Subject: Mains supply for our new 1U server

We are designing a rack server and need a 1U CRPS redundant power supply for it. Two units sit side by side and share the load, so that a technician can change either one from the aisle, without tools, while the server runs. We expect to need 200,000 a year.

Mains is 100 to 240 V, 47 to 63 Hz, through cords with C13 plugs up to 22 mm wide. We need 12 V at 45 A, 550 W in all, and a 12 V standby at 3 A. Air reaches the unit at its connector end at up to 50 °C, and should leave at the cord end no more than 20 °C warmer.

The bay takes a body of 73.5 x 40 x 185 mm at most. Its connector takes a card edge 1.57 ±0.15 mm thick and 65 mm wide, with 2 x 25 contacts at 2.54 mm. The card reaches 11 mm past the body, its underside 8 mm above the body's bottom. The right wall has a window whose holding edge lies 7 mm behind the unit's front; whatever holds the unit there must enter by 2 to 3 mm and sink flush on release. The bay's steel roof, 0.5 to 1.5 mm above the body, must earth it.

Release should take one thumb and at most 20 N, and must be impossible with the cord plugged in. The handhold must bear a 100 N pull and, when not in use, stay within 12 mm of the front. Nothing but the cord may stand more than 35 mm ahead of the front. Mass is 850 g at most.

Keep 5 mm of surface between mains and output circuits, and 0.1 ohm at most from earth pin to case.

The maker is a power-supply factory with its own stamping and moulding. Its largest press is 200 t, and it has no welding line.

---

## What the bay and the technician ask

The bay fixes the outside, so the work is in sharing the inside. Three cases set the sizes:

- **Heat.** I allow 55 W of loss. At a 15 K rise that needs 55 / (1.2 × 1005 × 0.015) = 3.0 l/s of air.
- **Pull.** 100 N at the handle is 50 N at each side.
- **Current.** 45 A at 12 V needs short, wide copper. Mains supplies 605 W, which is 6.7 A at 90 V, a tenth under the lowest voltage; I rate the input at 7.1 A.

## Choices that shape the layout

| Question | Taken | Alternative | Why it loses |
|---|---|---|---|
| Cooling | 40 x 28 fan at the front, drawing air through | still air | floor, top and sides are about 420 cm²; at 10 W/m²K, 55 W would heat it by 130 K |
| Inlet | upright, flange 24 wide | lying flat, flange 31 wide | beside the fan it would end at 72.5 mm, where the latch must pass |
| Holding the unit | spring strip with a thumb tab | captive thumbscrew | it can be undone with the cord in, and doesn't use the bay's window |
| Handhold | swinging bail | fixed bail | finger room of 17.8 mm alone breaks the 12 mm limit |
| Case | folded base and cover, 0.8 sheet | the same in 1.2 sheet | about 140 g more, so some 870 g in all |

Across the front, the fan takes 1.3 to 41.3 mm from the left, the inlet's flange 41.5 to 65.5, and the latch and status light the rest.

## A latch that the plug blocks

A 0.8 mm strip is riveted inside the right wall at 49 and 64 mm behind the front. Two teeth stand 3 mm out through slots. Their steep edges, 7.4 mm behind the front, catch the window; the ramps behind them push the strip inward as the unit slides in.

The thumb pushes the tab toward the inlet. The strip moves 4.6 mm at the front wall and stops on the edge of its opening there. As a cantilever with the thumb 66 mm from the root, it needs about 11 N, before a small preload that holds it against the wall. The teeth then lie a few tenths inside the case.

The tab stands beside the plug, so a fitted plug stops it long before the teeth are free. A bevel on its end leads a 22 mm plug past.

Across the first rivet hole the stress is 10.7 N × 69 mm / 1.29 mm³ = 570 MPa, and the preload adds up to 80. The 304 strip must therefore be bought half hard, with a yield of about 760 MPa; soft strip would stay bent. Sliding in asks more: with the 3 mm teeth pushed flush, 20.9 N × 40.4 mm / 1.29 mm³ = 655 MPa, or about 770 with the preload. That is over the yield, so the teeth must come down to 2.5 mm, for about 660.

## Where 100 N goes

The pull runs through grip, strap, two 3 mm pivots and two ears into the front wall. The right ear sits on a strip of wall only 3.25 mm wide, between fan and inlet openings. It spans 22.6 mm between the fan's corner pads, so with half-clamped ends it sees about 50 × 22.6 / 5 = 230 N·mm beside the ear. Flat, it would reach 660 MPa. A flange 4.8 mm deep along the inlet opening brings that to about 75 MPa.

The bail swings 82 degrees each way. Wave washers at the pivots give friction.

## A case round a fan as tall as itself

The fan is 40 mm high, and so is the body. Floor and cover are cut away round it, and the front wall carries it. With no welding, the front wall's tabs are riveted to both side walls.

The cover hooks under two lips on the right wall and takes three M3 screws. Their 120 degree heads are 0.66 mm deep, so they end within the 0.8 sheet and nothing catches the bay. Four fingers of 0.1 mm spring strip stand 2.1 mm above the cover and press on the bay's roof with under 1 N each.

## From mains to 12 V

A boost stage charges the bulk capacitor to about 390 V. A resonant half bridge feeds a 16:1 transformer: 390 / 2 / 16 = 12.2 V. A separate flyback makes the standby.

The transformer's centre tap feeds the board through a copper plate. Its 12 x 1 mm leg carries half waves that average 45 A, so 45 × 1.11 / 12 = 4.2 A/mm².

Mains parts sit at the front of the board and 12 V parts at the rear, next to the card edge, with a 7 mm barrier planned between them.

## Cooling a live sink inside an earthed box

Five devices shed about 24 W into one extrusion with some 190 cm² of surface. It is treated as live. A folded film lines the floor and side walls, and a second film lies under the cover, starting 5.5 mm ahead of the sink.

Air enters through 48 square holes, 11.4 cm² in all, at 2.6 m/s. A lip at the rear of the floor keeps most of it from passing under the board.

## Pieces and processes at 200,000 a year

| Piece | Material | Process | What it asks |
|---|---|---|---|
| Base, cover | galvanised DX51D, 0.8 | progressive die | one thickness, reliefs at flange ends, drawn collars for threads |
| Latch spring | stainless 304, 0.8 | progressive die, tumbled | 0.8 bend radii, overbend for preload |
| Ground spring | spring stainless 301, 0.1 | progressive die | 0.4 bend radii |
| Handle strap | S355, 1.2 | progressive die, zinc plated | round ends |
| Grip | PA6 V0 | moulded over the strap | draft |
| Thumb tab | PC-ABS V0 | moulded over the latch | holes in the steel as keys |
| Liners | PC V0 film, 0.25 | steel-rule die; one folded | simple notches |
| Label | PET film | steel-rule die | a recess in the cover |
| Heat sink | aluminium 6063-T6 | extruded, sawn, drilled, tapped | one section, 1 mm fins |
| Bus plate | copper, 1.0 | progressive die, tinned | one bend |
| Two boards | FR4, four layers, 1.6 | etched, soldered | bevelled gold fingers on the main board |

A 160 t press is enough for the base.

## Bought parts

Fan, C14 inlet, status light, semiconductors, magnetics, capacitor, fuse, header, standoffs, solder pins, rivets, washers, terminal and screws are bought.

## Building it

1. Mould the grip on the strap and the tab on the latch.
2. Press the standoffs into the base and rivet its front corners.
3. Rivet on the handle; screw down the earth terminal; fit fan, light and inlet; rivet the latch.
4. Screw the devices to the sink, then solder sink, card, magnetics, capacitor, fuse and bus plate to the board.
5. Lay the wires of fan and light along the right wall, fit the liner, then the board with its five screws, and connect the wires.
6. Rivet the ground spring to the cover and add its film. Hook the cover on, swing it shut and screw it.
7. Test, then apply the label.

## Check against the brief

| Target | Verdict |
|---|---|
| Body 73.5 x 40 x 185 | met, but drawn at the limit, so tolerances must run inward, the bought fan's 40 mm too; only teeth, roof fingers and card edge stand out into the bay |
| Card edge | met: 65 wide, 11 out, 8 up; 1.6 thick only if ordered to ±0.1, as the usual ±10% reaches 1.76, over 1.72; the 2 x 25 contacts aren't drawn yet |
| Teeth 2 to 3 mm, flush on release | met: 3 mm as drawn, the upper limit, and 2.5 mm once lowered to spare the strip; the few tenths of flushness to be tested |
| Release 20 N at most | met by sum: about 11 N plus preload, some 15 N with the thumb at the tab's near end |
| No release with the cord in | met: even a 16 mm plug stops the tab after about 3 mm, and the teeth need over 4 there; a 22 mm plug still passes the tab |
| Change from the aisle, no tools | met by hand: cord, handle, tab; with the server running it also needs an output cut-off, which isn't in the model yet |
| Roof contact at 0.5 to 1.5 mm | met; fingers 2.1 mm proud |
| Handle folds within 12 mm | met, 9.7 mm both ways |
| 35 mm ahead of the front | met, 30.3 mm at the thumb tab |
| 100 N pull | not shown: with hinged corners the bare strap would see 100 × 33.5 / 4 / 1.1 = 760 MPa, over twice its yield. It relies on its stiff corners and on the grip; their share must be worked out, or the strap thickened, then tested |
| 850 g | not shown yet: about 730 g as drawn; the boards' small parts, not drawn, have 120 g left and must be weighed |
| 100 to 240 V, 47 to 63 Hz in; 12 V at 45 A and standby 3 A out | sized for it, to be tested; the output rectifiers and the load sharing aren't drawn |
| Air 20 °C warmer at most | 15 °C at 3 l/s, about 17 in the thinner air at 50 °C; to be tested |
| 5 mm of surface | 7 mm planned on the board, whose tracks aren't drawn; inside the transformers to be tested |
| Earth 0.1 ohm | to be tested; short lead with its own screw and toothed washer |
| 200 t press, no welding | met: some 2 m of cut edge × 0.8 mm × 400 N/mm² is 65 t; the case is riveted and screwed |

Weak spots still open: the latch is overstrained until its teeth are lowered. The sink may run 39 K above 50 °C air at 3 l/s, an estimate. Its fins come within 2.8 mm of the bulk capacitor, which takes some of that heat; its temperature and life must be worked out. The cover film's free front end has to bend over the ground spring's rivets and still cover them, to be tried on a sample.

design.py (build123d, millimetres) builds the pieces and their assembly, and ends with product, the parts list, where each made piece names the folder of its shop programs. Its other words: bodies: what moves as one, the first standing still; joins: how the copies of a body hold; joints: a tree, each at 0 in the pose drawn; holds_by: the pair that keeps a setting, or hand, or load; stops: copies that meet at the end of a range; cables: drawn only; order: each copy with the way it comes from, and how far; show: about six seconds of the product at work; part_of: the larger machine; limbs: a latch, tab or flap that bends as part of its piece; yearly: how many are made in a year; spec: the ratings, loads, sizes and flows of such a product; turn: leaves its place by turning; tools: tool points with their payload. Part 1 of 2:

FILE: design.py
"""550 W hot-swap server power supply, 1U CRPS. Pieces are drawn with x from the left wall and y from the fan end (the front)."""
from math import cos, radians, sin, tan

from build123d import *


# Case
W, L, H = 73.5, 185, 40
T, R = 0.8, 0.65  # galvanised sheet and its inside bend radius
BEND = T + R
RELIEF = 1  # width of the slots beside flanges
LAP_GAP = 0.02  # between the corner tabs and the wall that they are riveted to
WALL_END = L - T - 0.2  # the rear grille bears on the walls' ends
HOOKS, LIP_L, LIP_IN = (81.5, 166.5), 4.5, 2.3  # lips on the right wall, over the cover's fingers
TONGUE_AT, TONGUE_L, NOTCH_L, NOTCH_D = 5.5, 4.3, 8.3, 2.3  # behind each lip the cover's tongue sits in a notch
GAP_Y, GAP_L = 65, 21  # long notch in the right wall's top edge
LEFT_FROM, LAP_Y, LAP_Z, LAP_W = 8, 12.5, 10.4, 6.4  # two joggled tabs, riveted behind the left wall, lie in the fan's side pockets
REAR_LIP_W, EDGE_GAP = 48, 1.2  # lip and grille stay this far from the card edge
VENT, VENT_PITCH, VENT_Z = 4.9, 5.8, 23.9  # rear grille
FLANGE_H, FLANGE_PLAY = 8.2, 0.3  # cover's flanges, inside the walls; the right one has the play
LEAD_IN = (0.9, 2)  # the left flange's foot is bent inward: across, down
TOP_SCREW = (69.3, 5.8)
SIDE_SCREWS, SIDE_SCREW_Z = (39, 172), 35  # in the left wall
SCREW_SINK, SCREW_CONE, RIVET_SINK = (5.3, 3.4), 120, (4.1, 3.1)  # countersinks: mouth, hole
COVER_HEAD = (SCREW_SINK[0] - 3) / 2 / tan(radians(SCREW_CONE / 2))  # a thin head, which ends within the outer sheet
COLLAR_H = 1
RECESS_AT, RECESS, RECESS_D = (36, 117.5), (64.6, 96), 0.3
LABEL_AT, LABEL, LABEL_T = (29.6, 128.8), (51, 70.5), 0.1
STIFFENER = (4.8, 19.5)  # flange between fan and inlet that takes the handle's pull: depth, length
INLET_NOTCH_X, INLET_NOTCH = 55.8, (9, 3.2)

# Fan 40 x 28, its holes 32 apart, and the guard in front of it
FAN_X, FAN_Z = 21.3, 20
FAN, FAN_D, FAN_PITCH, FAN_BORE, FAN_HUB = 40, 28, 32, 38, 21
FAN_CUT = (FAN_X + FAN / 2 + 0.6, T + FAN_D + 0.7)  # floor and cover are cut away to here
GUARD_HUB, GUARD_PAD, SPOKE = 21, 11.3, 2  # 4

# Handle
EAR_X, EAR_ROOT, EAR_R, PIVOT_Y = 17.5, 8, 3.1, -3.6  # EAR_X: from the fan's axis to an ear's inner face
PIVOT_D, TENON_D, PIVOT_PLAY, SIDE_PLAY = 3, 2.2, 0.1, 0.15  # the rivet's shoulder bears on the ear and sets the washer's gap
WAVE_T, WAVE_GAP = 0.5, 0.7  # the wave washer is drawn flat in its gap
STRAP_T, STRAP_H, EYE_R, STRAP_L = 1.2, 4.6, 3.1, 17
GRIP_W, GRIP_H, GRIP_BAR, GRIP_FROM, GRIP_L = 39.4, 7, 4.4, 9.6, 18.6
SWING, DROOP = 82, 4

# Latch: its teeth catch in the side window of a CRPS bay
LATCH_Z, LATCH_H, LATCH_T, LATCH_R = 18.9, 15.2, 0.8, 0.8
LATCH_RIVETS = ((49, 2.6), (64, -0.4))  # y, and z from the strip's middle
LATCH_ROOT, LATCH_END, JOG_Y, BLADE_END = 46.5, 69, -6.8, -26.8
LATCH_PRELOAD, LATCH_SWING = 0.8, 5.7  # degrees; at the stop the teeth lie 0.45 inside the wall, under 11 N at the tab
TOOTH_Y, TOOTH_L, TOOTH_H, TOOTH_Z = 7.4, 8.4, 3, 6.6
WINDOW_X, WINDOW_H = W - T - LATCH_T - LATCH_ROOT * tan(radians(LATCH_SWING)), 16.4  # its edge is the stop
CORNER_Y, CORNER_Z, CORNER_TAB = 4.6, 12.4, 8.1
RIVETS = [(CORNER_Y, LATCH_Z + s * CORNER_Z) for s in (-1, 1)] + [(y, LATCH_Z + z) for y, z in LATCH_RIVETS]
TAB_X, TAB_Y, TAB_L, TAB_H, TAB_T = 65.9, -9.3, 21, 17, 3
TAB_BEVEL = (1, 3)  # leads a C13 plug of up to 22 past the tab
KEYS, KEY_D = (-14.5, -22), 4  # holes that key the thumb tab to the blade

# Ground spring: its fingers press on the bay's roof
SPRING_X, SPRING_T, SPRING_R = 34.8, 0.1, 0.4
FINGERS, FINGER_Y, FINGER_W, FINGER_H = (-13.1, -4.7, 4.7, 13.1), 50, 4.8, 2.1
FINGER_WINDOW = (6.4, 13)
SPRING_RIVETS, SPRING_RIVET_Y = (-7.6, 7.6), 61.5
SPRING_ROOT, SPRING_PRELOAD = 7.5, 2  # width of the strip under the cover, and degrees that press the toes on it

# Inlet IEC 60320 C14, upright, and status light
INLET_X, INLET_Z, INLET_CUT, INLET_FLANGE = 53.5, 22, (27.5, 20), (31, 24, 3)
INLET_PINS = {"live": (-7, -2), "neutral": (7, -2), "earth": (0, 2)}  # looking into the inlet, earth up
INLET_DEPTH, INLET_TAB = 16, 8
LIGHT_X, LIGHT_Z, LIGHT_D = 67.7, 4.9, 3.6

# Main board
BOARD_Z, BOARD_T, BOARD_W, BOARD_FRONT = 8, 1.6, 67, 31
BOARD_TOP = BOARD_Z + BOARD_T
EDGE_W, EDGE_OUT, EDGE_PITCH, EDGE_COUNT = 65, 11, 2.54, 25  # CRPS card edge, 2 x 25
BOARD_SCREWS = [*[(x, y) for x in (7.5, W - 7.5) for y in (35.5, 177)], (15, 103.5)]  # the last at mid-span
EARTH_POST = (65, 23.5)
POST_D = 4.2  # the standoffs are drawn without the heads that clinch flush into the floor
LOCK_T = 0.7  # spring washers under the board's and the devices' screws
MAINS_PADS, WIRE_HOLE = {"live": (57, 34.5), "neutral": (49, 34.5)}, 1.5
LIGHT_PLUG, FAN_PLUG, PLUG_PITCH = (66.5, 155), (66.5, 166), 2
LINER_T, LINER_W, LINER_H, LINER_FRONT = 0.25, 68, 37.8, 30.5
COVER_LINER_FRONT = SPRING_RIVET_Y - 2.5  # behind the ground fingers; drawn flat where it bends over the rivets' tails
WAY_X, WAY_Z, WAY_END = W - 1.8, 2.4, (151, 171)  # the wires of fan and light run between liner and right wall, and come in by a notch

# Heat sink, bus plate and control card
SINK_X, SINK_Y, SINK_L, SPINE = 30, 64.5, 65, 4.5
FOOT = (1.5, 3)  # the foot is set back from the devices' pads: how far, how high
FIN_T, LEFT_FIN_L = 1, 9.5
FINS = {1: 9.5, 4: 9, 7: 8, 10: 7.5, 13: 7.5, 17.2: 8, 20.2: 9, 23.2: 11.5, 26.2: 15.5}  # height: length; the tips keep 3 from the bulk capacitor
SINK_PIN_X, SINK_PINS, SINK_PIN_D, SINK_PIN_HOLE = 3, (90, 118), 1.5, 1.4
DEVICE_Z, LEAD_X, STAGGER = 15.6, SINK_X - 2.5, 3.5  # the devices' screws lie between two fins; the middle legs are formed out
BRIDGE_T, PACK_T = 3.5, 2.7
BUS_AT, BUS_T, BUS_W, BUS_LEG, BUS_H, BUS_TOP = (33.2, 162), 1, 14, 12, 22, 6
CARD_X, CARD_Y, CARD_L, CARD_H, CARD_LIFT = 4.3, 90, 40, 26.5, 0.4
HEADER_Z, HEADER_REACH = 3.5, 3  # the bent pins pass the card this high, and the main board this far from it

# What is soldered into the main board: place, lead diameter and leads by pin number
PACK_LEADS = {1: (0, 2.54), 2: (-STAGGER, 0), 3: (0, -2.54)}
FILTER_LEADS = {1: (3.5, 7.5), 2: (-3.5, 7.5), 3: (3.5, -7.5), 4: (-3.5, -7.5)}
SOLDERED = {
    "F1": ((63.5, 44.5), 0.8, {1: (0, 0), 2: (0, 6.5)}),
    "L1": ((35.5, 52), 1.1, FILTER_LEADS),
    "L2": ((11, 52), 1.1, FILTER_LEADS),
    "D1": ((LEAD_X, 74.5), 1.2, {k + 1: (0, 7.62 - 5.08 * k) for k in range(4)}),
    "Q1": ((LEAD_X, 91.4), 0.8, PACK_LEADS),
    "D2": ((LEAD_X, 102.2), 0.8, {1: (0, 2.54), 2: (0, -2.54)}),
    "Q2": ((LEAD_X, 113), 0.8, PACK_LEADS),
    "Q3": ((LEAD_X, 123.8), 0.8, PACK_LEADS),
    "L3": ((11.5, 76), 1.2, {1: (4.5, 6.1), 2: (-4.5, 6.1)}),
    "C6": ((57.3, 125.5), 1, {1: (5, 0), 2: (-5, 0)}),
    "L4": ((15.5, 120), 1, {1: (-3.2, -8), 2: (-3.2, 8)}),
    "T1": ((21, 144), 1, {1: (0.5, -12), 2: (11.5, -12)}),
    "T2": ((59.3, 140), 0.7, {1: (7.5, -7.5), 2: (2.5, -7.5), 3: (-3.5, -7.5), 4: (-7.5, -7.5), 5: (-5, 7.5), 6: (5, 7.5)}),
    "J5": ((CARD_X + HEADER_REACH, CARD_Y + 2), 0.5, {k + 1: (0, PLUG_PITCH * k) for k in range(19) if k not in (7, 10)}),
}
DEVICES = ("D1", "Q1", "D2", "Q2", "Q3")
WINDING_LEGS, WINDING_LEG = {3: (-12.5, 12), 4: (-2, 12)}, (7, 1)  # ends of the transformer's copper secondary
LEAD_L, LEAD_PLAY = BOARD_T + 1.2, 0.3

UP, DOWN = (Align.CENTER, Align.CENTER, Align.MIN), (Align.CENTER, Align.CENTER, Align.MAX)
FRONT = Plane.XZ  # sketches in x and z; extrudes forward
RIGHT_WALL = Plane((W, 0, 0), (0, 1, 0), (1, 0, 0))
LEFT_WALL = Plane((0, 0, 0), (0, 1, 0), (-1, 0, 0))
WALL_RIVETS = [*[LEFT_WALL * Pos(LAP_Y, s * LAP_Z - FAN_Z) for s in (-1, 1)], *[RIGHT_WALL * Pos(at) for at in RIVETS]]


def block(xs, ys, zs):
    """A box between two values on each axis."""
    return Pos(min(xs), min(ys), min(zs)) * Box(*(abs(b - a) for a, b in (xs, ys, zs)), align=Align.MIN, mode=Mode.PRIVATE)


def folded(plane, path, span, t=T, r=R):
    """Sheet bent along a middle line that lies in plane, reaching over span along the plane's normal."""
    points = [Vector(p) for p in path]
    ways = [(b - a).normalized() for a, b in zip(points, points[1:])]
    corners = list(zip(points, ways[:1] + ways, ways + ways[-1:]))  # each point, with the way in and the way out
    left, right = ([p + (a + b).rotate(Axis.Z, 90) * (side * t / 2 / (1 + a.dot(b))) for p, a, b in corners] for side in (1, -1))
    with BuildPart() as sheet:
        with BuildSketch(plane.offset(span[0])) as section:
            Polygon(*right, *reversed(left), align=None)
            for (_, a, b), *sides in list(zip(corners, left, right))[1:-1]:
                for corner, radius in zip(sides, (r, r + t) if a.cross(b).Z > 0 else (r + t, r)):
                    fillet(section.vertices().sort_by_distance(corner)[0], radius)
        extrude(amount=span[1] - span[0])
    return sheet.part


def cut(*shapes):
    add(shapes, mode=Mode.SUBTRACT)


def about(middle, size):
    return middle - size / 2, middle + size / 2


def polar(r, angle):
    return r * cos(radians(angle)), r * sin(radians(angle))


def tapped_collar():
    """The metal of an M3 collar, drawn down from a sheet whose upper face is z = 0."""
    with BuildPart() as collar:
        Cylinder((3 + T) / 2, T + COLLAR_H, align=DOWN)
    return collar.part


def make_base():
    mid, right, top = T / 2, W - T, H - T
    guard_end, ear_bend, front_end = FAN_CUT[0], EAR_X + BEND, right - LAP_GAP - BEND
    with BuildSketch() as openings:  # between the guard's rim, spokes and hub
        Circle(ear_bend)
        Rectangle(2 * GUARD_PAD, FAN + 2)
        Rectangle(2 * ear_bend, EAR_ROOT + 2 * RELIEF)
        with GridLocations(2 * GUARD_PAD + 12, 2 * GUARD_PAD + 12, 2, 2):
            RectangleRounded(12, 12, 1.5, mode=Mode.SUBTRACT)
        with PolarLocations(0, 4):
            SlotArc(Edge.make_line(polar(GUARD_HUB / 2 - 1, 25), polar(ear_bend - 1, 44)), SPOKE, mode=Mode.SUBTRACT)
        Circle(GUARD_HUB / 2, mode=Mode.SUBTRACT)
    with BuildPart() as ear:
        add(folded(Plane.XY, [(ear_bend + 0.5, mid), (EAR_X + mid, mid), (EAR_X + mid, PIVOT_Y - EAR_R - 1)], about(0, EAR_ROOT)))
        with BuildSketch(Plane.YZ):
            with BuildLine():
                Polyline((PIVOT_Y, -EAR_R), (-R, -EAR_ROOT / 2), (T, -EAR_ROOT / 2), (T, EAR_ROOT / 2), (-R, EAR_ROOT / 2), (PIVOT_Y, EAR_R))
                ThreePointArc((PIVOT_Y, EAR_R), (PIVOT_Y - EAR_R, 0), (PIVOT_Y, -EAR_R))
            make_face()
            with Locations((PIVOT_Y, 0)):
                Circle((TENON_D + PIVOT_PLAY) / 2, mode=Mode.SUBTRACT)
        extrude(amount=FAN, mode=Mode.INTERSECT)
    with BuildPart() as base:
        # floor and side walls
        add(folded(FRONT, [(mid, H), (mid, mid), (W - mid, mid), (W - mid, H)], (-WALL_END, 0)))
        cut(block((0, FAN_CUT[0]), (0, FAN_CUT[1]), (0, BEND + RELIEF)), block((0, W - BEND), (0, BEND), (0, T)),
            block((front_end, W), (0, BEND + RELIEF), (0, BEND + RELIEF)), block((0, T), (0, LEFT_FROM), (0, H)))
        # lips and notches for the cover
        cut(block((right, W), about(GAP_Y, GAP_L), (H - NOTCH_D, H)))
        for y in HOOKS:
            cut(block((right, W), (y - RELIEF, y + LIP_L), (H - BEND, H)), block((right, W), (y + LIP_L, y + LIP_L + NOTCH_L), (H - NOTCH_D, H)))
            add(folded(FRONT, [(W - mid, H - 3), (W - mid, H - mid), (W - LIP_IN, H - mid)], (-y - LIP_L, -y)))
        # rear lip: it keeps the air from passing under the board
        cut(block(about(W / 2, REAR_LIP_W + 2 * RELIEF), (L - BEND, L), (0, T)))
        add(folded(Plane.YZ, [(L - 3, mid), (L - mid, mid), (L - mid, BOARD_Z - EDGE_GAP)], about(W / 2, REAR_LIP_W)))
        # front wall with guard, inlet opening and latch window
        add(folded(Plane.YZ, [(3, mid), (mid, mid), (mid, 3)], (guard_end, front_end)))
        add(block((BEND, guard_end), (0, T), (BEND + RELIEF, H)))
        add(block((BEND, guard_end - RELIEF), (0, T), (0.5, 3)))
        add(block((guard_end, front_end), (0, T), (BEND, top)))
        cut(block((WINDOW_X, right), (0, T), about(LATCH_Z, WINDOW_H)), block((TOP_SCREW[0] - 4.6, right), (0, T), (top - BEND, H)))
        with BuildSketch(FRONT):
            with Locations((FAN_X, FAN_Z)):
                add(openings)
                with GridLocations(FAN_PITCH, FAN_PITCH, 2, 2):
                    Circle(2.1)
            with Locations((INLET_X, INLET_Z)):
                RectangleRounded(*INLET_CUT, 2, rotation=90)
            with Locations((LIGHT_X, LIGHT_Z)):
                Circle(LIGHT_D / 2)
        extrude(amount=-T, mode=Mode.SUBTRACT)
        with Locations((FAN_X, 0, FAN_Z)), Locations(Rot(0, 0, 0), Rot(0, 180, 0)):
            add(ear)
        edge = INLET_X - INLET_CUT[1] / 2
        cut(block((edge - BEND, edge), (0, T), about(INLET_Z, STIFFENER[1] + 2 * RELIEF)))
        add(folded(Plane.XY, [(edge - 2, mid), (edge - mid, mid), (edge - mid, STIFFENER[0])], about(INLET_Z, STIFFENER[1])))
        # the front wall's flanges: left, two at the right, and one on top for the cover's screw
        add(folded(Plane.XY, [(2, mid), (mid, mid), (mid, LEFT_FROM - 0.3)], (BEND + RELIEF, H)))
        for s in (-1, 1):
            lap_z, lap_x = FAN_Z + s * LAP_Z, T + mid + LAP_GAP
            cut(block((0, T), (LEFT_FROM - 4, LEFT_FROM), about(lap_z, LAP_W + 2 * RELIEF)))
            add(folded(Plane.XY, [(mid, LEFT_FROM - 4), (mid, LEFT_FROM - 2.8), (lap_x, LEFT_FROM - 0.4), (lap_x, LAP_Y + 3.5)], about(lap_z, LAP_W)))
            zs = sorted(LATCH_Z + s * z for z in (WINDOW_H / 2, WINDOW_H / 2 + CORNER_TAB))
            add(folded(Plane.XY, [(right - 2, mid), (right - mid - LAP_GAP, mid), (right - mid - LAP_GAP, CORNER_TAB + 0.5)], zs))
        add(folded(Plane.YZ, [(mid, top - 2), (mid, top - mid), (TOP_SCREW[1] + 4, top - mid)], (TOP_SCREW[0] - 3.6, front_end)))
        add(block((front_end, right - 0.1), (BEND + RELIEF, TOP_SCREW[1] + 4), (top - T, top)))
        with Locations((*TOP_SCREW, top)):
            add(tapped_collar())
            Hole(1.5, T + COLLAR_H)
        # tooth slots, rivet and screw holes
        cut(*[block((right, W), (TOOTH_Y - 1, TOOTH_Y + TOOTH_L + 0.8), about(LATCH_Z + s * (TOOTH_Z - 0.55), 2.1)) for s in (-1, 1)])
        with Locations(WALL_RIVETS):
            CounterSinkHole(RIVET_SINK[1] / 2, RIVET_SINK[0] / 2, 2 * T, 90)
        with Locations(LEFT_WALL), Locations([(y, -SIDE_SCREW_Z) for y in SIDE_SCREWS]):
            CounterSinkHole(SCREW_SINK[1] / 2, SCREW_SINK[0] / 2, T, SCREW_CONE)
        with Locations(*BOARD_SCREWS, EARTH_POST):
            Hole(POST_D / 2, T)
    return base.part


def make_cover():
    mid, left, right, under = T / 2, T, W - T, H - T
    z, foot, end, side = H - mid, H - FLANGE_H, L - BEND - RELIEF, right - FLANGE_PLAY
    behind_fan = FAN_CUT[1] + BEND + RELIEF
    with BuildPart() as cover:
        with BuildSketch(Plane.XY.offset(under)):
            Polygon((FAN_CUT[0] + 0.2, 0), (TOP_SCREW[0] - 4, 0), (TOP_SCREW[0] - 4, 1), (right, 1), (right, end), (right - BEND, end),
                    (right - BEND, L - BEND), (left + BEND, L - BEND), (left + BEND, behind_fan), (FAN_CUT[0] - 1.8, behind_fan),
                    (FAN_CUT[0] - 1.8, FAN_CUT[1]), (FAN_CUT[0] + 0.2, FAN_CUT[1]), align=None)
            with Locations((INLET_NOTCH_X, 0)):
                RectangleRounded(INLET_NOTCH[0], 2 * INLET_NOTCH[1], 0.6, mode=Mode.SUBTRACT)
            with Locations([(SPRING_X + x, FINGER_Y) for x in FINGERS]):
                RectangleRounded(*FINGER_WINDOW, 0.5, mode=Mode.SUBTRACT)
        extrude(amount=T)
        # flanges: behind the fan, left, and right in three lengths, two of which end in a finger under a lip
        add(folded(Plane.YZ, [(behind_fan + 1, z), (FAN_CUT[1] + mid, z), (FAN_CUT[1] + mid, H - 3.5)], (left + BEND + RELIEF, FAN_CUT[0] - 1.8 - RELIEF)))
        add(folded(FRONT, [(4, z), (left + mid, z), (left + mid, foot), (left + mid + LEAD_IN[0], foot - LEAD_IN[1])], (-end, -behind_fan)))
        for y0, y1 in ((CORNER_TAB + 3, GAP_Y - GAP_L / 2 - 1), (GAP_Y + GAP_L / 2 + 0.5, HOOKS[0] + LIP_L - 0.3),
                       (HOOKS[0] + LIP_L + NOTCH_L + 0.5, HOOKS[1] + LIP_L - 0.3)):
            cut(block((side - BEND, W), (y0 - RELIEF, y1 + RELIEF), (under, H)))
            add(folded(FRONT, [(W - 4, z), (side - mid, z), (side - mid, H - 5)], (-y1, -y0)))
        for y in HOOKS:
            cut(block((W - LIP_IN - 0.5, W), (y - 0.5, y + TONGUE_AT), (H - BEND - 0.15, H)),
                block((W - BEND, W), (y, y + LIP_L + NOTCH_L), (under, H)), block((W - LIP_IN, W), (y + TONGUE_AT + TONGUE_L, y + LIP_L + NOTCH_L), (under, H)))
            add(block((side - T, side), (y + 0.5, y + LIP_L - 0.3), (H - 3, under - 0.45)))
            add(folded(FRONT, [(W - 4, z), (W - mid, z), (W - mid, H - NOTCH_D)], (-y - TONGUE_AT - TONGUE_L, -y - TONGUE_AT)))
        # rear grille
        add(folded(Plane.YZ, [(L - 3, z), (L - mid, z), (L - mid, H - 4)], (left + BEND, right - BEND)))
        with BuildSketch(FRONT.offset(-L)):
            with Locations((W / 2, BOARD_TOP + EDGE_GAP)):
                Rectangle(W, H - BEND - RELIEF - BOARD_TOP - EDGE_GAP, align=(Align.CENTER, Align.MIN))
        extrude(amount=T)
        # label recess
        for level, mode in ((under, Mode.ADD), (H, Mode.SUBTRACT)):
            with BuildSketch(Plane.XY.offset(level - RECESS_D)):
                with Locations(RECESS_AT):
                    RectangleRounded(*RECESS, 1.5)
            extrude(amount=RECESS_D, taper=-45, mode=mode)
        with Locations((*TOP_SCREW, H)):
            CounterSinkHole(SCREW_SINK[1] / 2, SCREW_SINK[0] / 2, T, SCREW_CONE)
        with Locations([(SPRING_X + x, SPRING_RIVET_Y, H) for x in SPRING_RIVETS]):
            CounterSinkHole(RIVET_SINK[1] / 2, RIVET_SINK[0] / 2, T, 90)
        with Locations(LEFT_WALL), Locations([(y, -SIDE_SCREW_Z, -T) for y in SIDE_SCREWS]):
            add(tapped_collar())
            Hole(1.5, T + COLLAR_H)
        with BuildSketch(FRONT.offset(-L)):
            with Locations((W / 2, VENT_Z)), GridLocations(VENT_PITCH, VENT_PITCH + 0.4, 12, 4):
                RectangleRounded(VENT, VENT, 0.5)
        extrude(amount=T, mode=Mode.SUBTRACT)
    return cover.part

def make_latch():
    """About the strip's middle height; x and y as in the case."""
    t, face = LATCH_T, W - T
    x, waist = face - t / 2, TOOTH_Z - t - LATCH_R
    with BuildPart() as teeth:
        add(folded(FRONT, [(W + TOOTH_H, TOOTH_Z - t / 2), (x, TOOTH_Z - t / 2), (x, t / 2 - TOOTH_Z), (W + TOOTH_H, t / 2 - TOOTH_Z)],
                   (-TOOTH_Y - TOOTH_L, -TOOTH_Y), t, LATCH_R))
        with BuildSketch():  # lead-in ramp
            Polygon((W + TOOTH_H, TOOTH_Y + 1.2), (W + TOOTH_H, TOOTH_Y + TOOTH_L), (W, TOOTH_Y + TOOTH_L), align=None)
        extrude(amount=TOOTH_Z, both=True, mode=Mode.SUBTRACT)
    with BuildPart() as latch:
        add(folded(Plane.XY, [(x, LATCH_END), (x, JOG_Y), (TAB_X, JOG_Y), (TAB_X, BLADE_END)], about(0, LATCH_H), t, LATCH_R))
        with BuildSketch(Plane.YZ):
            with Locations((TOOTH_Y + TOOTH_L / 2, 0)), GridLocations(0, 2 * waist + 6, 1, 2):
                Rectangle(TOOTH_L + 2 * RELIEF, 6)
            with Locations((TAB_Y - 11, 0)), GridLocations(0, LATCH_H + 2.4, 1, 2):  # the blade narrows inside the tab
                RectangleRounded(22, 6, 0.8)
            with Locations([(y, 0) for y in KEYS]):
                Circle(KEY_D / 2)
            with Locations(*LATCH_RIVETS):
                Circle(RIVET_SINK[1] / 2)
        extrude(amount=W, mode=Mode.SUBTRACT)
        add(teeth)
    return latch.part


def make_thumb_tab():
    """Moulded over the latch's blade, in the latch's coordinates."""
    middle = Plane.YZ.offset(TAB_X)
    with BuildPart() as tab:
        with BuildSketch(middle):
            with Locations((TAB_Y - TAB_L / 2, 0)):
                RectangleRounded(TAB_L, TAB_H, 1.5)
        extrude(amount=TAB_T / 2, both=True, taper=2)
        fillet(tab.faces().filter_by(Axis.X).edges(), 0.6)
        with BuildSketch(), Locations((TAB_X - TAB_T / 2, TAB_Y - TAB_L)):
            Polygon((0, 0), (TAB_BEVEL[0], 0), (0, TAB_BEVEL[1]), align=None)
        extrude(amount=TAB_H, both=True, mode=Mode.SUBTRACT)
        with BuildSketch(middle.offset(TAB_T / 2)):  # curved grip ribs
            for k in range(5):
                y, half = TAB_Y - 6.5 - 2.9 * k, 3.6 + 0.6 * k
                SlotArc(Edge.make_three_point_arc((y + half / 2.5, -half), (y, 0), (y + half / 2.5, half)), 0.9)
        extrude(amount=0.3)
        cut(make_latch())
    return tab.part


def make_handle_strap():
    """About the middle of the pivot axis, which is x."""
    x = EAR_X - SIDE_PLAY - STRAP_T / 2
    with BuildPart() as strap:
        add(folded(Plane.XY, [(-x, 0), (-x, STRAP_T / 2 - STRAP_L), (x, STRAP_T / 2 - STRAP_L), (x, 0)], about(0, STRAP_H), STRAP_T, STRAP_T))
        with Locations((-x, 0), (x, 0)):
            Cylinder(EYE_R, STRAP_T, rotation=(0, 90, 0))
        Cylinder((PIVOT_D + PIVOT_PLAY) / 2, 2 * EAR_X, rotation=(0, 90, 0), mode=Mode.SUBTRACT)
    return strap.part


def make_handle_grip():
    """Moulded over the strap, in the strap's coordinates."""
    with BuildPart() as grip:
        with BuildSketch() as outline:
            with Locations((0, -GRIP_FROM)):
                Rectangle(GRIP_W, GRIP_L - GRIP_FROM, align=(Align.CENTER, Align.MAX))
                Rectangle(GRIP_W - 2 * GRIP_BAR, GRIP_L - GRIP_FROM - GRIP_BAR, align=(Align.CENTER, Align.MAX), mode=Mode.SUBTRACT)
            fillet(outline.vertices().group_by(Axis.Y)[0], 3.2)
            fillet(outline.vertices().filter_by(lambda v: abs(v.Y + GRIP_L - GRIP_BAR) < 0.01 and abs(v.X) < EAR_X), 1)
        extrude(amount=GRIP_H / 2, both=True, taper=1)
        fillet(grip.faces().filter_by(Axis.Z).edges(), 0.7)
        cut(make_handle_strap())
    return grip.part


def make_ground_spring():
    """About the middle of the row of fingers; z = 0 is the cover's underside."""
    flat, crest = -SPRING_T / 2, T + FINGER_H - SPRING_T / 2
    path = [(9, flat), (5, flat), (1.5, crest), (-1.5, crest), (-5, flat), (-8, flat)]
    rivet_y = SPRING_RIVET_Y - FINGER_Y
    with BuildPart() as spring:
        with BuildSketch():  # root strip
            with Locations((0, rivet_y)):
                RectangleRounded(2 * FINGERS[-1] + FINGER_W + 2, SPRING_ROOT, 1)
            with Locations([(x, rivet_y) for x in SPRING_RIVETS]):
                Circle(RIVET_SINK[1] / 2, mode=Mode.SUBTRACT)
        extrude(amount=-SPRING_T)
        with Locations([(x, 0) for x in FINGERS]):
            add(folded(Plane.YZ, path, about(0, FINGER_W), SPRING_T, SPRING_R))
    return spring.part


def make_label():
    with BuildPart() as label:
        with BuildSketch():
            RectangleRounded(*LABEL, 1.5)
        extrude(amount=LABEL_T)
    return label.part


def make_liner():
    """Insulating film round the board."""
    t = LINER_T
    x0, x1 = about(W / 2, LINER_W - t)
    with BuildPart() as liner:
        add(folded(FRONT, [(x0, LINER_H), (x0, T + t / 2), (x1, T + t / 2), (x1, LINER_H)], (2.5 - L, -LINER_FRONT), t, 2 * t))
        cut(block((x1 - 1, W), (0, LINER_FRONT + 8), about(LATCH_Z, WINDOW_H + 1)))  # room for the latch to swing
        cut(block((x1 - 1, W), WAY_END, (BOARD_TOP + 4, H)))
        cut(*[block((0, x0 + 1), about(y, 6), (SIDE_SCREW_Z - 3, H)) for y in SIDE_SCREWS])
        with Locations([(x, y, T) for x, y in BOARD_SCREWS]):
            Hole(POST_D / 2 + 0.2, 1)
    return liner.part


def make_cover_liner():
    """Film under the label recess. Its free front end shields the live heat sink from the ground spring's rivets."""
    with BuildPart() as liner:
        with BuildSketch():
            with Locations((RECESS_AT[0], COVER_LINER_FRONT)):
                RectangleRounded(RECESS[0], RECESS_AT[1] + RECESS[1] / 2 - COVER_LINER_FRONT, 2, align=(Align.CENTER, Align.MIN))
        extrude(amount=-LINER_T)
    return liner.part


def make_main_board():
    """x and y as in the case."""
    (x0, x1), (e0, e1) = about(W / 2, BOARD_W), about(W / 2, EDGE_W)
    rear, tip = L - 3, L + EDGE_OUT
    with BuildPart() as board:
        with BuildSketch():
            Polygon((x0, BOARD_FRONT), (x1, BOARD_FRONT), (x1, rear), (e1, rear + 1), (e1, tip - 0.8), (e1 - 0.8, tip),
                    (e0 + 0.8, tip), (e0, tip - 0.8), (e0, rear + 1), (x0, rear), align=None)
        extrude(amount=BOARD_T)
        with BuildSketch():
            with Locations(BOARD_SCREWS):
                Circle(1.6)
            for at, d, leads in SOLDERED.values():
                with Locations(at), Locations(*leads.values()):
                    Circle((d + LEAD_PLAY) / 2)
            with Locations([(SINK_X + SINK_PIN_X, y) for y in SINK_PINS]):
                Circle((SINK_PIN_D + LEAD_PLAY) / 2)
            with Locations(*MAINS_PADS.values()):
                Circle(WIRE_HOLE / 2)
            with Locations(SOLDERED["T1"][0]), Locations(*WINDING_LEGS.values()):
                SlotOverall(WINDING_LEG[0] + 1, WINDING_LEG[1] + LEAD_PLAY)
            with Locations(BUS_AT):
                SlotOverall(BUS_LEG + 1, BUS_T + LEAD_PLAY)
        extrude(amount=BOARD_T, mode=Mode.SUBTRACT)
    return board.part


def make_control_card():
    """Upright board with the primary controllers."""
    (_, y), d, leads = SOLDERED["J5"]
    with BuildPart() as card:
        with BuildSketch():
            RectangleRounded(CARD_L, CARD_H, 1, align=Align.MIN)
            with Locations([(y + along - CARD_Y, HEADER_Z - CARD_LIFT) for _, along in leads.values()]):
                Circle((d + LEAD_PLAY) / 2, mode=Mode.SUBTRACT)
        extrude(amount=BOARD_T)
    return card.part


def make_heat_sink():
    """Extruded along y; x = 0 is the face that carries the devices."""
    with BuildPart() as sink:
        with BuildSketch(FRONT) as section:
            Rectangle(SPINE, max(FINS) + FIN_T, align=Align.MIN)
            Rectangle(*FOOT, align=Align.MIN, mode=Mode.SUBTRACT)
            for z, length in FINS.items():
                with Locations((SPINE, z)):
                    Rectangle(length, FIN_T, align=Align.MIN)
            with Locations([(-LEFT_FIN_L, z) for z in sorted(FINS)[-3:]]):
                Rectangle(LEFT_FIN_L, FIN_T, align=Align.MIN)
            fillet(section.vertices(), 0.4)
        extrude(amount=-SINK_L)
        with Locations([(SPINE / 2, SOLDERED[ref][0][1] - SINK_Y, DEVICE_Z) for ref in DEVICES]):
            Cylinder(1.5, SPINE + 1, rotation=(0, 90, 0), mode=Mode.SUBTRACT)
        with Locations([(SINK_PIN_X, y - SINK_Y) for y in SINK_PINS]):
            Hole(SINK_PIN_HOLE / 2, 6)
    return sink.part


def make_bus_plate():
    """Carries the 45 A from the transformer's centre tap into the board."""
    with BuildPart() as plate:
        add(folded(Plane.YZ, [(0, 0), (0, BUS_H + BUS_T / 2), (-BUS_TOP, BUS_H + BUS_T / 2)], about(0, BUS_W), BUS_T, BUS_T))
        Box(BUS_LEG, BUS_T, LEAD_L, align=DOWN)
    return plate.part


# Bought parts

def add_leads(ref, top):
    _, d, leads = SOLDERED[ref]
    with Locations([(x, y, -LEAD_L) for x, y in leads.values()]):
        Cylinder(d / 2, LEAD_L + top, align=UP)


def make_toroid(ref, d, bore, width):
    """A wound ring that stands on a base plate."""
    with BuildPart() as choke:
        with Locations((0, 0, d / 2 + 1)):
            Cylinder(d / 2, width, rotation=(0, 90, 0))
            Cylinder(bore / 2, width, rotation=(0, 90, 0), mode=Mode.SUBTRACT)
        fillet(choke.edges().filter_by(GeomType.CIRCLE), 2.5)
        Box(width, min(d, 18), 1.5, align=UP)
        add_leads(ref, 1)
    return choke.part


def make_wound_core(ref, core, coil, base):
    """Ferrite halves round an upright coil, on a pinned bobbin."""
    with BuildPart() as part:
        Box(*base, 2, align=UP)
        with Locations((0, 0, 2)):
            Box(*core, align=UP)
        with Locations((0, 0, 2 + core[2] / 2)):
            Cylinder(coil / 2, 0.6 * core[2])
        add_leads(ref, 1)
    return part.part


def make_transformer():
    (x, y), _, _ = SOLDERED["T1"]
    with BuildPart() as transformer:
        add(make_wound_core("T1", (32, 20, BUS_H - 2), 27, (33, 27)))
        with Locations([(*at, -LEAD_L) for at in WINDING_LEGS.values()]):
            Box(*WINDING_LEG, LEAD_L + 8, align=UP)
        add(block(about(BUS_AT[0] - x, BUS_LEG - 1), (9, BUS_AT[1] - y - 2), (BUS_H - 1, BUS_H)))  # centre tap
    return transformer.part


def make_bulk_capacitor():
    d, length = 25, 55
    _, lead, leads = SOLDERED["C6"]
    with BuildPart() as can:
        with Locations((0, -2 - length / 2, d / 2)):
            Cylinder(d / 2, length, rotation=(90, 0, 0))
        fillet(can.edges().filter_by(GeomType.CIRCLE), 1.2)
        add_leads("C6", d / 2)
        with Locations([(x, -1, d / 2) for x, _ in leads.values()]):
            Box(1.2 * lead, 3.4, 1.2 * lead)
    return can.part


def make_device(ref, width, height, hole_down, ear_t, body_t):
    """An insulated power package whose back lies on the heat sink."""
    back, top = SINK_X - LEAD_X, DEVICE_Z + hole_down
    with BuildPart() as device:
        add(block((back - ear_t, back), about(0, width), (top - height, top)))
        add(block((back - body_t, back), about(0, width), (top - height, DEVICE_Z - 3.4)))
        with Locations((0, 0, DEVICE_Z)):
            Cylinder(1.6, 10, rotation=(0, 90, 0), mode=Mode.SUBTRACT)
        add_leads(ref, top - height + 1)
        if SOLDERED[ref][2] is PACK_LEADS:
            add(block((-STAGGER - 0.5, 0), about(0, 1), (top - height + 0.2, top - height + 1.1)))
    return device.part


def make_fuse():
    """A 5 x 20 cartridge with leads, upright in a shrink sleeve."""
    _, d, leads = SOLDERED["F1"]
    with BuildPart() as fuse:
        Cylinder(3.1, 23, align=UP)
        fillet(fuse.edges().filter_by(GeomType.CIRCLE), 0.8)
        add_leads("F1", 24.5)
        add(block(about(0, 1.5), (-d, leads[2][1] + d), (24, 25.5)))
    return fuse.part


def make_card_header():
    _, d, leads = SOLDERED["J5"]
    with BuildPart() as header:
        add(block((BOARD_T - HEADER_REACH, 1.2), (-PLUG_PITCH / 2, leads[max(leads)][1] + PLUG_PITCH / 2), (0, 2)))
        add_leads("J5", HEADER_Z)
        with Locations([(-HEADER_REACH / 2 - 0.2, y, HEADER_Z) for _, y in leads.values()]):
            Cylinder(d / 2 - 0.03, HEADER_REACH + 1.2, rotation=(0, 90, 0))
    return header.part


def make_sink_pin():
    with BuildPart() as pin:
        with Locations((0, 0, -3)):
            Cylinder(SINK_PIN_D / 2, 8, align=UP)
    return pin.part


def make_fan_frame():
    """The outlet face lies on z = 0, the air comes from +z."""
    with BuildPart() as pockets:
        for z0, z1 in ((4.2, 18), (20, 23.8)):
            with BuildSketch(Plane.XY.offset(z0)):
                Rectangle(28, FAN)
                Rectangle(FAN, 28)
                Circle(FAN / 2 + 0.7, mode=Mode.SUBTRACT)
            extrude(amount=z1 - z0)
    with BuildPart() as frame:
        with BuildSketch():
            RectangleRounded(FAN, FAN, 2)
            Circle(FAN_BORE / 2, mode=Mode.SUBTRACT)
            with GridLocations(FAN_PITCH, FAN_PITCH, 2, 2):
                Circle(1.75, mode=Mode.SUBTRACT)
        extrude(amount=FAN_D)
        cut(pockets.part)
        with BuildSketch():  # motor base and struts
            Circle(FAN_HUB / 2)
            with PolarLocations(0, 4):
                SlotArc(Edge.make_line(polar(FAN_HUB / 2 - 1, 25), polar(FAN_BORE / 2, 46)), 1.4)
        extrude(amount=5)
    return frame.part


def make_fan_rotor():
    low, high, tip = 5.4, FAN_D - 0.6, FAN_BORE / 2 - 0.5
    with BuildPart() as blade:
        for r, lean in ((FAN_HUB / 2 - 2, 62), (tip + 1, 42)):
            with BuildSketch(Plane((r, 0, (low + high) / 2), (0, *polar(1, lean)), (1, 0, 0))):
                Rectangle(16 / sin(radians(lean)), 1)
        loft()
        Cylinder(tip, high, align=UP, mode=Mode.INTERSECT)
    with BuildPart() as rotor:
        with Locations((0, 0, low)):
            Cylinder(FAN_HUB / 2, high - low, align=UP)
        fillet(rotor.edges().group_by(Axis.Z)[-1], 2)
        with PolarLocations(0, 5):
            add(blade)
    return rotor.part


def make_inlet():
    """IEC 60320 C14: recess 24.25 x 16.3, pins 2 x 4, the earth pin 3 longer. The flange's back lies on z = 0."""
    (w, h), (*flange, proud) = INLET_CUT, INLET_FLANGE
    floor = proud - 17
    with BuildPart() as inlet:
        with BuildSketch():
            RectangleRounded(*flange, 2)
        extrude(amount=proud)
        fillet(inlet.edges().group_by(Axis.Z)[-1], 0.6)
        with BuildSketch():
            RectangleRounded(w - 0.3, h - 0.3, 2.2)
        extrude(amount=-INLET_DEPTH)
        with BuildSketch(Plane.XY.offset(proud)) as recess:
            Rectangle(24.3, 16.3)
            chamfer(recess.vertices().group_by(Axis.Y)[-1], 4.6)
            fillet(recess.vertices().group_by(Axis.Y)[0], 2)
        extrude(amount=floor - proud, mode=Mode.SUBTRACT)
        for name, at in INLET_PINS.items():
            with Locations((*at, floor)):
                Box(2, 4, 15.5 if name == "earth" else 12.5, align=UP)
                Box(0.8, 4.8, INLET_DEPTH + INLET_TAB + floor, align=DOWN)
        with BuildSketch(Plane.XZ):  # snaps behind the panel
            for s in (-1, 1):
                Polygon((s * (w / 2 - 0.5), -T - 0.05), (s * (w / 2 + 0.8), -T - 0.05), (s * (w / 2 - 0.5), -T - 7), align=None)
        extrude(amount=4, both=True)
    return inlet.part


def turned(*points):
    """A solid of revolution about z, from its half section."""
    with BuildPart() as part:
        with BuildSketch(Plane.XZ):
            Polygon(*points, align=None)
        revolve(axis=Axis.Z)
    return part.part


def make_status_light():
    r = LIGHT_D / 2 - 0.03
    with BuildPart() as light:
        add(turned((0, -7), (r - 0.3, -7), (r - 0.3, -3), (r + 0.3, -T - 0.05), (r, -T - 0.05), (r, 0), (2.3, 0), (2.3, 2.6), (0, 2.6)))
        fillet(light.edges().group_by(Axis.Z)[-1], 1.4)
    return light.part


def make_screw(d, length, head, height):
    """Cross-recessed; a pan head stands above z = 0, a countersunk one (height < 0) lies below it."""
    with BuildPart() as screw:
        Cylinder(d / 2, length, align=DOWN)
        chamfer(screw.edges().group_by(Axis.Z)[0], 0.35)
        if height > 0:
            Cylinder(head / 2, height, align=UP)
            fillet(screw.edges().group_by(Axis.Z)[-1], 0.55 * height)
        else:
            Cone(d / 2, head / 2, -height, align=DOWN)
        with BuildSketch(Plane.XZ, Plane.YZ):
            with Locations((0, max(height, 0))):
                Polygon((-0.27 * head, 0), (-0.3, -1.5), (0.3, -1.5), (0.27 * head, 0), align=None)
        extrude(amount=0.35, both=True, mode=Mode.SUBTRACT)
    return screw.part


def make_locking_screw(length):
    """M3 with a captive spring washer, pressed flat on z = 0."""
    with BuildPart() as screw:
        Cylinder(2.95, LOCK_T, align=UP)
        with Locations((0, 0, LOCK_T)):
            add(make_screw(3, length, 5.6, 2.4))
    return screw.part


def make_hollow_rivet(grip):
    """Countersunk and flush outside, rolled over inside."""
    mouth, r = RIVET_SINK[0] / 2, RIVET_SINK[1] / 2
    return turned((r - 0.3, -grip - 0.4), (mouth, -grip - 0.4), (mouth, -grip), (r, -grip), (r, r - mouth), (mouth, 0), (r, 0), (r - 0.3, -0.3))


def make_pivot_rivet():
    r, tenon, shoulder = PIVOT_D / 2, TENON_D / 2, WAVE_GAP + STRAP_T + SIDE_PLAY
    grip = shoulder + T
    with BuildPart() as rivet:
        add(turned((0, 0.8), (2.75, 0.8), (2.75, 0), (r, 0), (r, -shoulder), (tenon, -shoulder), (tenon, -grip), (1.8, -grip),
                   (1.8, -grip - 0.5), (0.7, -grip - 0.5), (0.7, -grip + 0.3), (0, -grip + 0.3)))
        fillet(rivet.edges().group_by(Axis.Z)[-1], 0.6)
    return rivet.part


def make_ring(bore, d, height):
    return turned((bore / 2, 0), (d / 2, 0), (d / 2, height), (bore / 2, height))


def make_ring_terminal():
    with BuildPart() as terminal:
        add(make_ring(3.2, 5.7, 0.75))
        add(block((2, 5), about(0, 2.8), (0, 0.75)))
        with BuildSketch(Plane.YZ.offset(4.2)), Locations((0, 1.65)):
            Circle(1.65)
            Circle(0.9, mode=Mode.SUBTRACT)
        extrude(amount=4.8)
    return terminal.part


def on_board(ref):
    return Pos(*SOLDERED[ref][0], BOARD_TOP)


def facing_front(x, y, z):
    return Pos(x, y, z) * Rot(90, 0, 0)


if __name__ == "__main__":
    pivot, fan = Pos(FAN_X, PIVOT_Y, FAN_Z), Pos(FAN_X, T, FAN_Z) * Rot(-90, 0, 0)
    on_pivots = [pivot * Rot(0, a, 0) * Pos(0, 0, STRAP_T + SIDE_PLAY - EAR_X) for a in (90, -90)]
    post, wave_washer, pivot_rivet = make_ring(3, POST_D, BOARD_Z), make_ring(3.2, 7, WAVE_T), make_pivot_rivet()
    wall_rivet, spring_rivet, sink_pin = make_hollow_rivet(2 * T), make_hollow_rivet(T + SPRING_T), make_sink_pin()
    fan_screw, cover_screw = make_screw(4, 10, 6, 2), make_screw(3, 4, SCREW_SINK[0], -COVER_HEAD)
    board_screw, device_screw = make_locking_screw(6), make_locking_screw(8)
    filter_choke, mosfet = make_toroid("L1", 19, 6, 11), make_device("Q1", 10.2, 15.9, 3.3, PACK_T, 4.7)
    assembly = Compound(children=[
        Location() * make_base(),  # Base-1
        Location() * make_cover(),  # Cover-1
        Pos(0, 0, LATCH_Z) * make_latch(),  # Latch spring-1
        Pos(0, 0, LATCH_Z) * make_thumb_tab(),  # Thumb tab-1
        pivot * Rot(DROOP, 0, 0) * make_handle_strap(),  # Handle strap-1
        pivot * Rot(DROOP, 0, 0) * make_handle_grip(),  # Handle grip-1
        *[at * wave_washer for at in on_pivots],  # Wave washer
        *[at * Pos(0, 0, WAVE_GAP) * pivot_rivet for at in on_pivots],  # Pivot rivet
        *[at * wall_rivet for at in WALL_RIVETS],  # Wall rivet
        Pos(SPRING_X, FINGER_Y, H - T) * make_ground_spring(),  # Ground spring-1
        *[Pos(SPRING_X + x, SPRING_RIVET_Y, H) * spring_rivet for x in SPRING_RIVETS],  # Spring rivet
        Pos(*LABEL_AT, H - RECESS_D) * make_label(),  # Label-1
        Pos(*TOP_SCREW, H) * cover_screw,  # Cover screw-1
        *[LEFT_WALL * Pos(y, -SIDE_SCREW_Z) * cover_screw for y in SIDE_SCREWS],  # Cover screw
        fan * make_fan_frame(),  # Fan frame-1
        fan * make_fan_rotor(),  # Fan rotor-1
        *[facing_front(FAN_X, 0, FAN_Z) * at * fan_screw for at in GridLocations(FAN_PITCH, FAN_PITCH, 2, 2)],  # Fan screw
        facing_front(INLET_X, 0, INLET_Z) * Rot(0, 0, 90) * make_inlet(),  # Inlet-1
        facing_front(LIGHT_X, 0, LIGHT_Z) * make_status_light(),  # Status light-1
        *[Pos(at) * post for at in (*BOARD_SCREWS, EARTH_POST)],  # Standoff
        Pos(*EARTH_POST, BOARD_Z) * Rot(0, 0, 180) * make_ring_terminal(),  # Earth terminal-1

        Pos(*EARTH_POST, BOARD_Z + 0.75) * make_ring(3.2, 6, 0.4),  # Toothed washer-1
        Pos(*EARTH_POST, BOARD_Z + 1.15) * make_screw(3, 6, 5.6, 2.4),  # Earth screw-1
        Location() * make_liner(),  # Liner-1
        Pos(0, 0, H - T - RECESS_D) * make_cover_liner(),  # Cover liner-1
        Pos(0, 0, BOARD_Z) * make_main_board(),  # Main board-1
        *[Pos(*at, BOARD_TOP) * board_screw for at in BOARD_SCREWS],  # Board screw
        Plane.YZ * Pos(CARD_Y, BOARD_TOP + CARD_LIFT, CARD_X) * make_control_card(),  # Control card-1
        on_board("J5") * make_card_header(),  # Card header-1
        Pos(SINK_X, SINK_Y, BOARD_TOP) * make_heat_sink(),  # Heat sink-1
        *[Pos(SINK_X + SINK_PIN_X, y, BOARD_TOP) * sink_pin for y in SINK_PINS],  # Sink pin
        on_board("D1") * make_device("D1", 22, 18.5, 3.5, BRIDGE_T, BRIDGE_T),  # Bridge rectifier-1
        on_board("D2") * make_device("D2", 10.2, 15.9, 3.3, PACK_T, 4.7),  # Boost diode-1
        on_board("Q1") * mosfet,  # Boost MOSFET-1
        *[on_board(ref) * mosfet for ref in ("Q2", "Q3")],  # Resonant MOSFET
        *[on_board(ref) * Pos(SINK_X - LEAD_X - (BRIDGE_T if ref == "D1" else PACK_T), 0, DEVICE_Z) * Rot(0, -90, 0) * device_screw for ref in DEVICES],  # Device screw
        *[on_board(ref) * filter_choke for ref in ("L1", "L2")],  # Filter choke
        on_board("L3") * make_toroid("L3", 26, 9, 14),  # Boost choke-1
        on_board("L4") * make_wound_core("L4", (6, 20, 18), 12, (11, 20)),  # Resonant choke-1
        on_board("F1") * make_fuse(),  # Fuse-1
        on_board("C6") * make_bulk_capacitor(),  # Bulk capacitor-1
        on_board("T1") * make_transformer(),  # Transformer-1
        on_board("T2") * make_wound_core("T2", (20, 8, 18), 16, (20, 18)),  # Standby transformer-1
        Pos(*BUS_AT, BOARD_TOP) * make_bus_plate(),  # Bus plate-1
    ])
    assembly.location = Rot(0, 0, -90)  # the length lies along +x


def world(x, y, z):
    """A point or direction of the pieces' frame, as the assembly stands."""
    return [y, -x, z]


def made(folder, material, finish, **more):
    return {"folder": folder, "material": material, "finish": finish, **more}


def bought(name, material, finish, grams, **more):
    return {"bought": name, "material": material, "finish": finish, "grams": grams, **more}


def thread(male, d, pitch, start, end):
    return {"male": male, "d": d, "pitch": pitch, "from": list(start), "to": list(end)}


def locking_screw(length):
    return bought(f"pan-head combination screw M3 x {length}, captive spring washer", "zinc steel", "zinc steel", 0.8,
                  threads=[thread(True, 3, 0.5, (0, 0, 0), (0, 0, LOCK_T - length))])


def copies(name, *numbers):
    return [f"{name}-{n}" for n in numbers]


def put(names, way, travel=45):
    return {"put": names, "from": way, "travel": travel}


def inlet_tab(name):
    along, across = INLET_PINS[name]
    return (INLET_X - across, INLET_DEPTH + INLET_TAB - 1, INLET_Z + along), (0, 1, 0)


def wire(d, colour, *points):
    return {"d": d, "finish": f"{colour} plastic", "through": [["case", world(*at), world(*way)] for at, way in points]}


def wire_way(level, y):
    """Along the right wall, outside the liner and under the latch, then up and over to a plug at y."""
    z, top = WAY_Z + 1.3 * level, BOARD_TOP + 8
    return [*[((WAY_X, along, z), (0, 1, 0)) for along in (LINER_FRONT, y - 3)], *[((WAY_X, y, up), (0, 0, 1)) for up in (z + 3, top + 1)],
            ((FAN_PLUG[0], y, top), (0, 0, -1)), ((FAN_PLUG[0], y, BOARD_TOP + 5), (0, 0, -1))]


ABOVE, BELOW, AHEAD, BEHIND, LEFT, RIGHT = (world(*v) for v in ((0, 0, 1), (0, 0, -1), (0, -1, 0), (0, 1, 0), (-1, 0, 0), (1, 0, 0)))
FAN_UNIT = "axial fan 40 x 40 x 28, 12 V 8 W, 23 CFM 500 Pa, four wires"
SEMICONDUCTORS = ["Bridge rectifier-1", "Boost MOSFET-1", "Boost diode-1", *copies("Resonant MOSFET", 1, 2)]
MAGNETICS = [*copies("Filter choke", 1, 2), "Boost choke-1", "Resonant choke-1", "Transformer-1", "Standby transformer-1"]
STANDOFFS = copies("Standoff", *range(1, len(BOARD_SCREWS) + 2))
STEEL = "galvanised steel DX51D"

product = {
    "name": "550 W CRPS server power supply",
    "yearly": 200000,
    "pieces": {
        "Base": made("base", STEEL, "zinc steel", threads=[thread(False, 3, 0.5, (*TOP_SCREW, H - T), (*TOP_SCREW, H - 2 * T - COLLAR_H))]),
        "Cover": made("cover", STEEL, "zinc steel",
                      threads=[thread(False, 3, 0.5, (T, y, SIDE_SCREW_Z), (2 * T + COLLAR_H, y, SIDE_SCREW_Z)) for y in SIDE_SCREWS]),
        "Latch spring": made("latch", "stainless steel 304", "stainless steel"),
        "Thumb tab": made("thumb_tab", "PC-ABS V0", "#4a9fec plastic"),
        "Handle strap": made("handle_strap", "structural steel S355", "zinc steel"),
        "Handle grip": made("handle_grip", "PA6 V0", "black plastic"),
        "Ground spring": made("ground_spring", "stainless spring steel 301", "stainless steel", flexible=True),
        "Label": made("label", "PET", "white plastic", flexible=True),
        "Liner": made("liner", "PC V0", "black plastic", flexible=True),
        "Cover liner": made("cover_liner", "PC V0", "black plastic", flexible=True),
        "Main board": made("main_board", "FR4", "green"),
        "Control card": made("control_card", "FR4", "green"),
        "Heat sink": made("heat_sink", "aluminium 6063-T6", "aluminium"),
        "Bus plate": made("bus_plate", "copper", "tin"),
        "Fan frame": bought(FAN_UNIT, "pbt, glass-filled", "black plastic", 30),
        "Fan rotor": bought(FAN_UNIT, "pbt, glass-filled, on a steel ring magnet", "black plastic", 18),
        "Inlet": bought("IEC appliance inlet C14, 10 A 250 V, snap-in, 0.8 mm panel", "pa6", "black plastic", 11),
        "Status light": bought("LED 3 mm green/amber, 10 mA, in a snap-in holder", "pc", "dark grey plastic", 0.3),
        # the five devices lie on thermal paste, which isn't drawn
        "Bridge rectifier": bought("bridge rectifier GBU 15 A 800 V, 11 W loss", "epoxy", "black plastic", 4),
        "Boost MOSFET": bought("MOSFET 600 V 99 mOhm, TO-220 full pack, 7 W loss", "epoxy", "black plastic", 2),
        "Boost diode": bought("silicon carbide diode 650 V 4 A, TO-220 full pack, 2 W loss", "epoxy", "black plastic", 2),
        "Resonant MOSFET": bought("MOSFET 600 V 175 mOhm, TO-220 full pack, 2 W loss", "epoxy", "black plastic", 2),
        "Filter choke": bought("common-mode choke 2 x 3 mH 8 A, 19 x 11, 1 W loss", "enamelled wire on ferrite", "#b8652e paint", 16),
        "Boost choke": bought("PFC choke 350 uH 8 A, powder ring 26 x 14, 5 W loss", "enamelled wire on a powder core", "#b8652e paint", 48),
        "Resonant choke": bought("resonant choke 27 uH, 4.5 A rms, saturates over 15 A, EF20, 1.5 W loss", "litz wire on ferrite", "dark grey plastic", 15),
        "Transformer": bought("LLC transformer PQ32/20, 16:1:1, 150 uH, 6 uH leakage, reinforced insulation, 6 W loss", "copper on ferrite", "#d9b02a plastic", 85),
        "Standby transformer": bought("flyback transformer EF20, 8:1, 300 uH, 4.5 uH leakage at most, 12 V 3.2 A and 15 V bias, reinforced insulation, 1 W loss", "copper on ferrite", "#d9b02a plastic", 18),
        "Bulk capacitor": bought("electrolytic capacitor 470 uF 450 V 105 C, 25 x 55", "aluminium", "#3b2a22 plastic", 45),
        "Fuse": bought("ceramic fuse 5 x 20 with leads, T10A H, breaks 1500 A at 500 V AC and 400 V DC, sleeved", "ceramic in polyolefin", "black plastic", 2),
        "Card header": bought("right-angle pin header 1 x 19, 2 mm, two pins left out", "brass in pbt", "black plastic", 1),
        "Sink pin": bought("knurled solder pin 1.5 x 8, tinned", "brass", "tin", 0.1),
        "Standoff": {"bought": "STANDOFF M3x8", "finish": "zinc steel"},
        "Wall rivet": bought("countersunk tubular rivet 3 x 3, steel, grips 1.6", "zinc steel", "zinc steel", 0.06, set=True),
        "Spring rivet": bought("countersunk tubular rivet 3 x 2.4, steel, grips 0.9", "zinc steel", "zinc steel", 0.05, set=True),
        "Pivot rivet": bought("semi-tubular shoulder rivet, shoulder 3 x 2.05, tenon 2.2, as set", "zinc steel", "zinc steel", 0.18, set=True),
        "Wave washer": {"bought": "DIN137 M3", "finish": "zinc steel"},
        "Toothed washer": bought("toothed lock washer DIN 6798 A M3", "zinc steel", "zinc steel", 0.05),
        "Earth terminal": bought("crimp ring terminal M3, bare, 0.5-1.5 mm2", "copper, tinned", "tin", 0.4),
        "Fan screw": bought("thread-forming fan screw 4 x 10, pan head, cross recess", "zinc steel", "zinc steel", 1, threads=[thread(True, 4, -1.4, (0, 0, 0), (0, 0, -10))]),
        "Cover screw": bought("thin-head chassis screw M3 x 4, 120 degree head 5.3, cross recess, nylon patch", "zinc steel", "zinc steel", 0.25, threads=[thread(True, 3, 0.5, (0, 0, -COVER_HEAD), (0, 0, -4))]),
        "Board screw": locking_screw(6),
        "Earth screw": {"bought": "ISO7045 M3x6"},
        "Device screw": locking_screw(8),
    },
    "bodies": {"case": ["Base-1"], "handle": ["Handle strap-1", "Handle grip-1"], "rotor": ["Fan rotor-1"]},
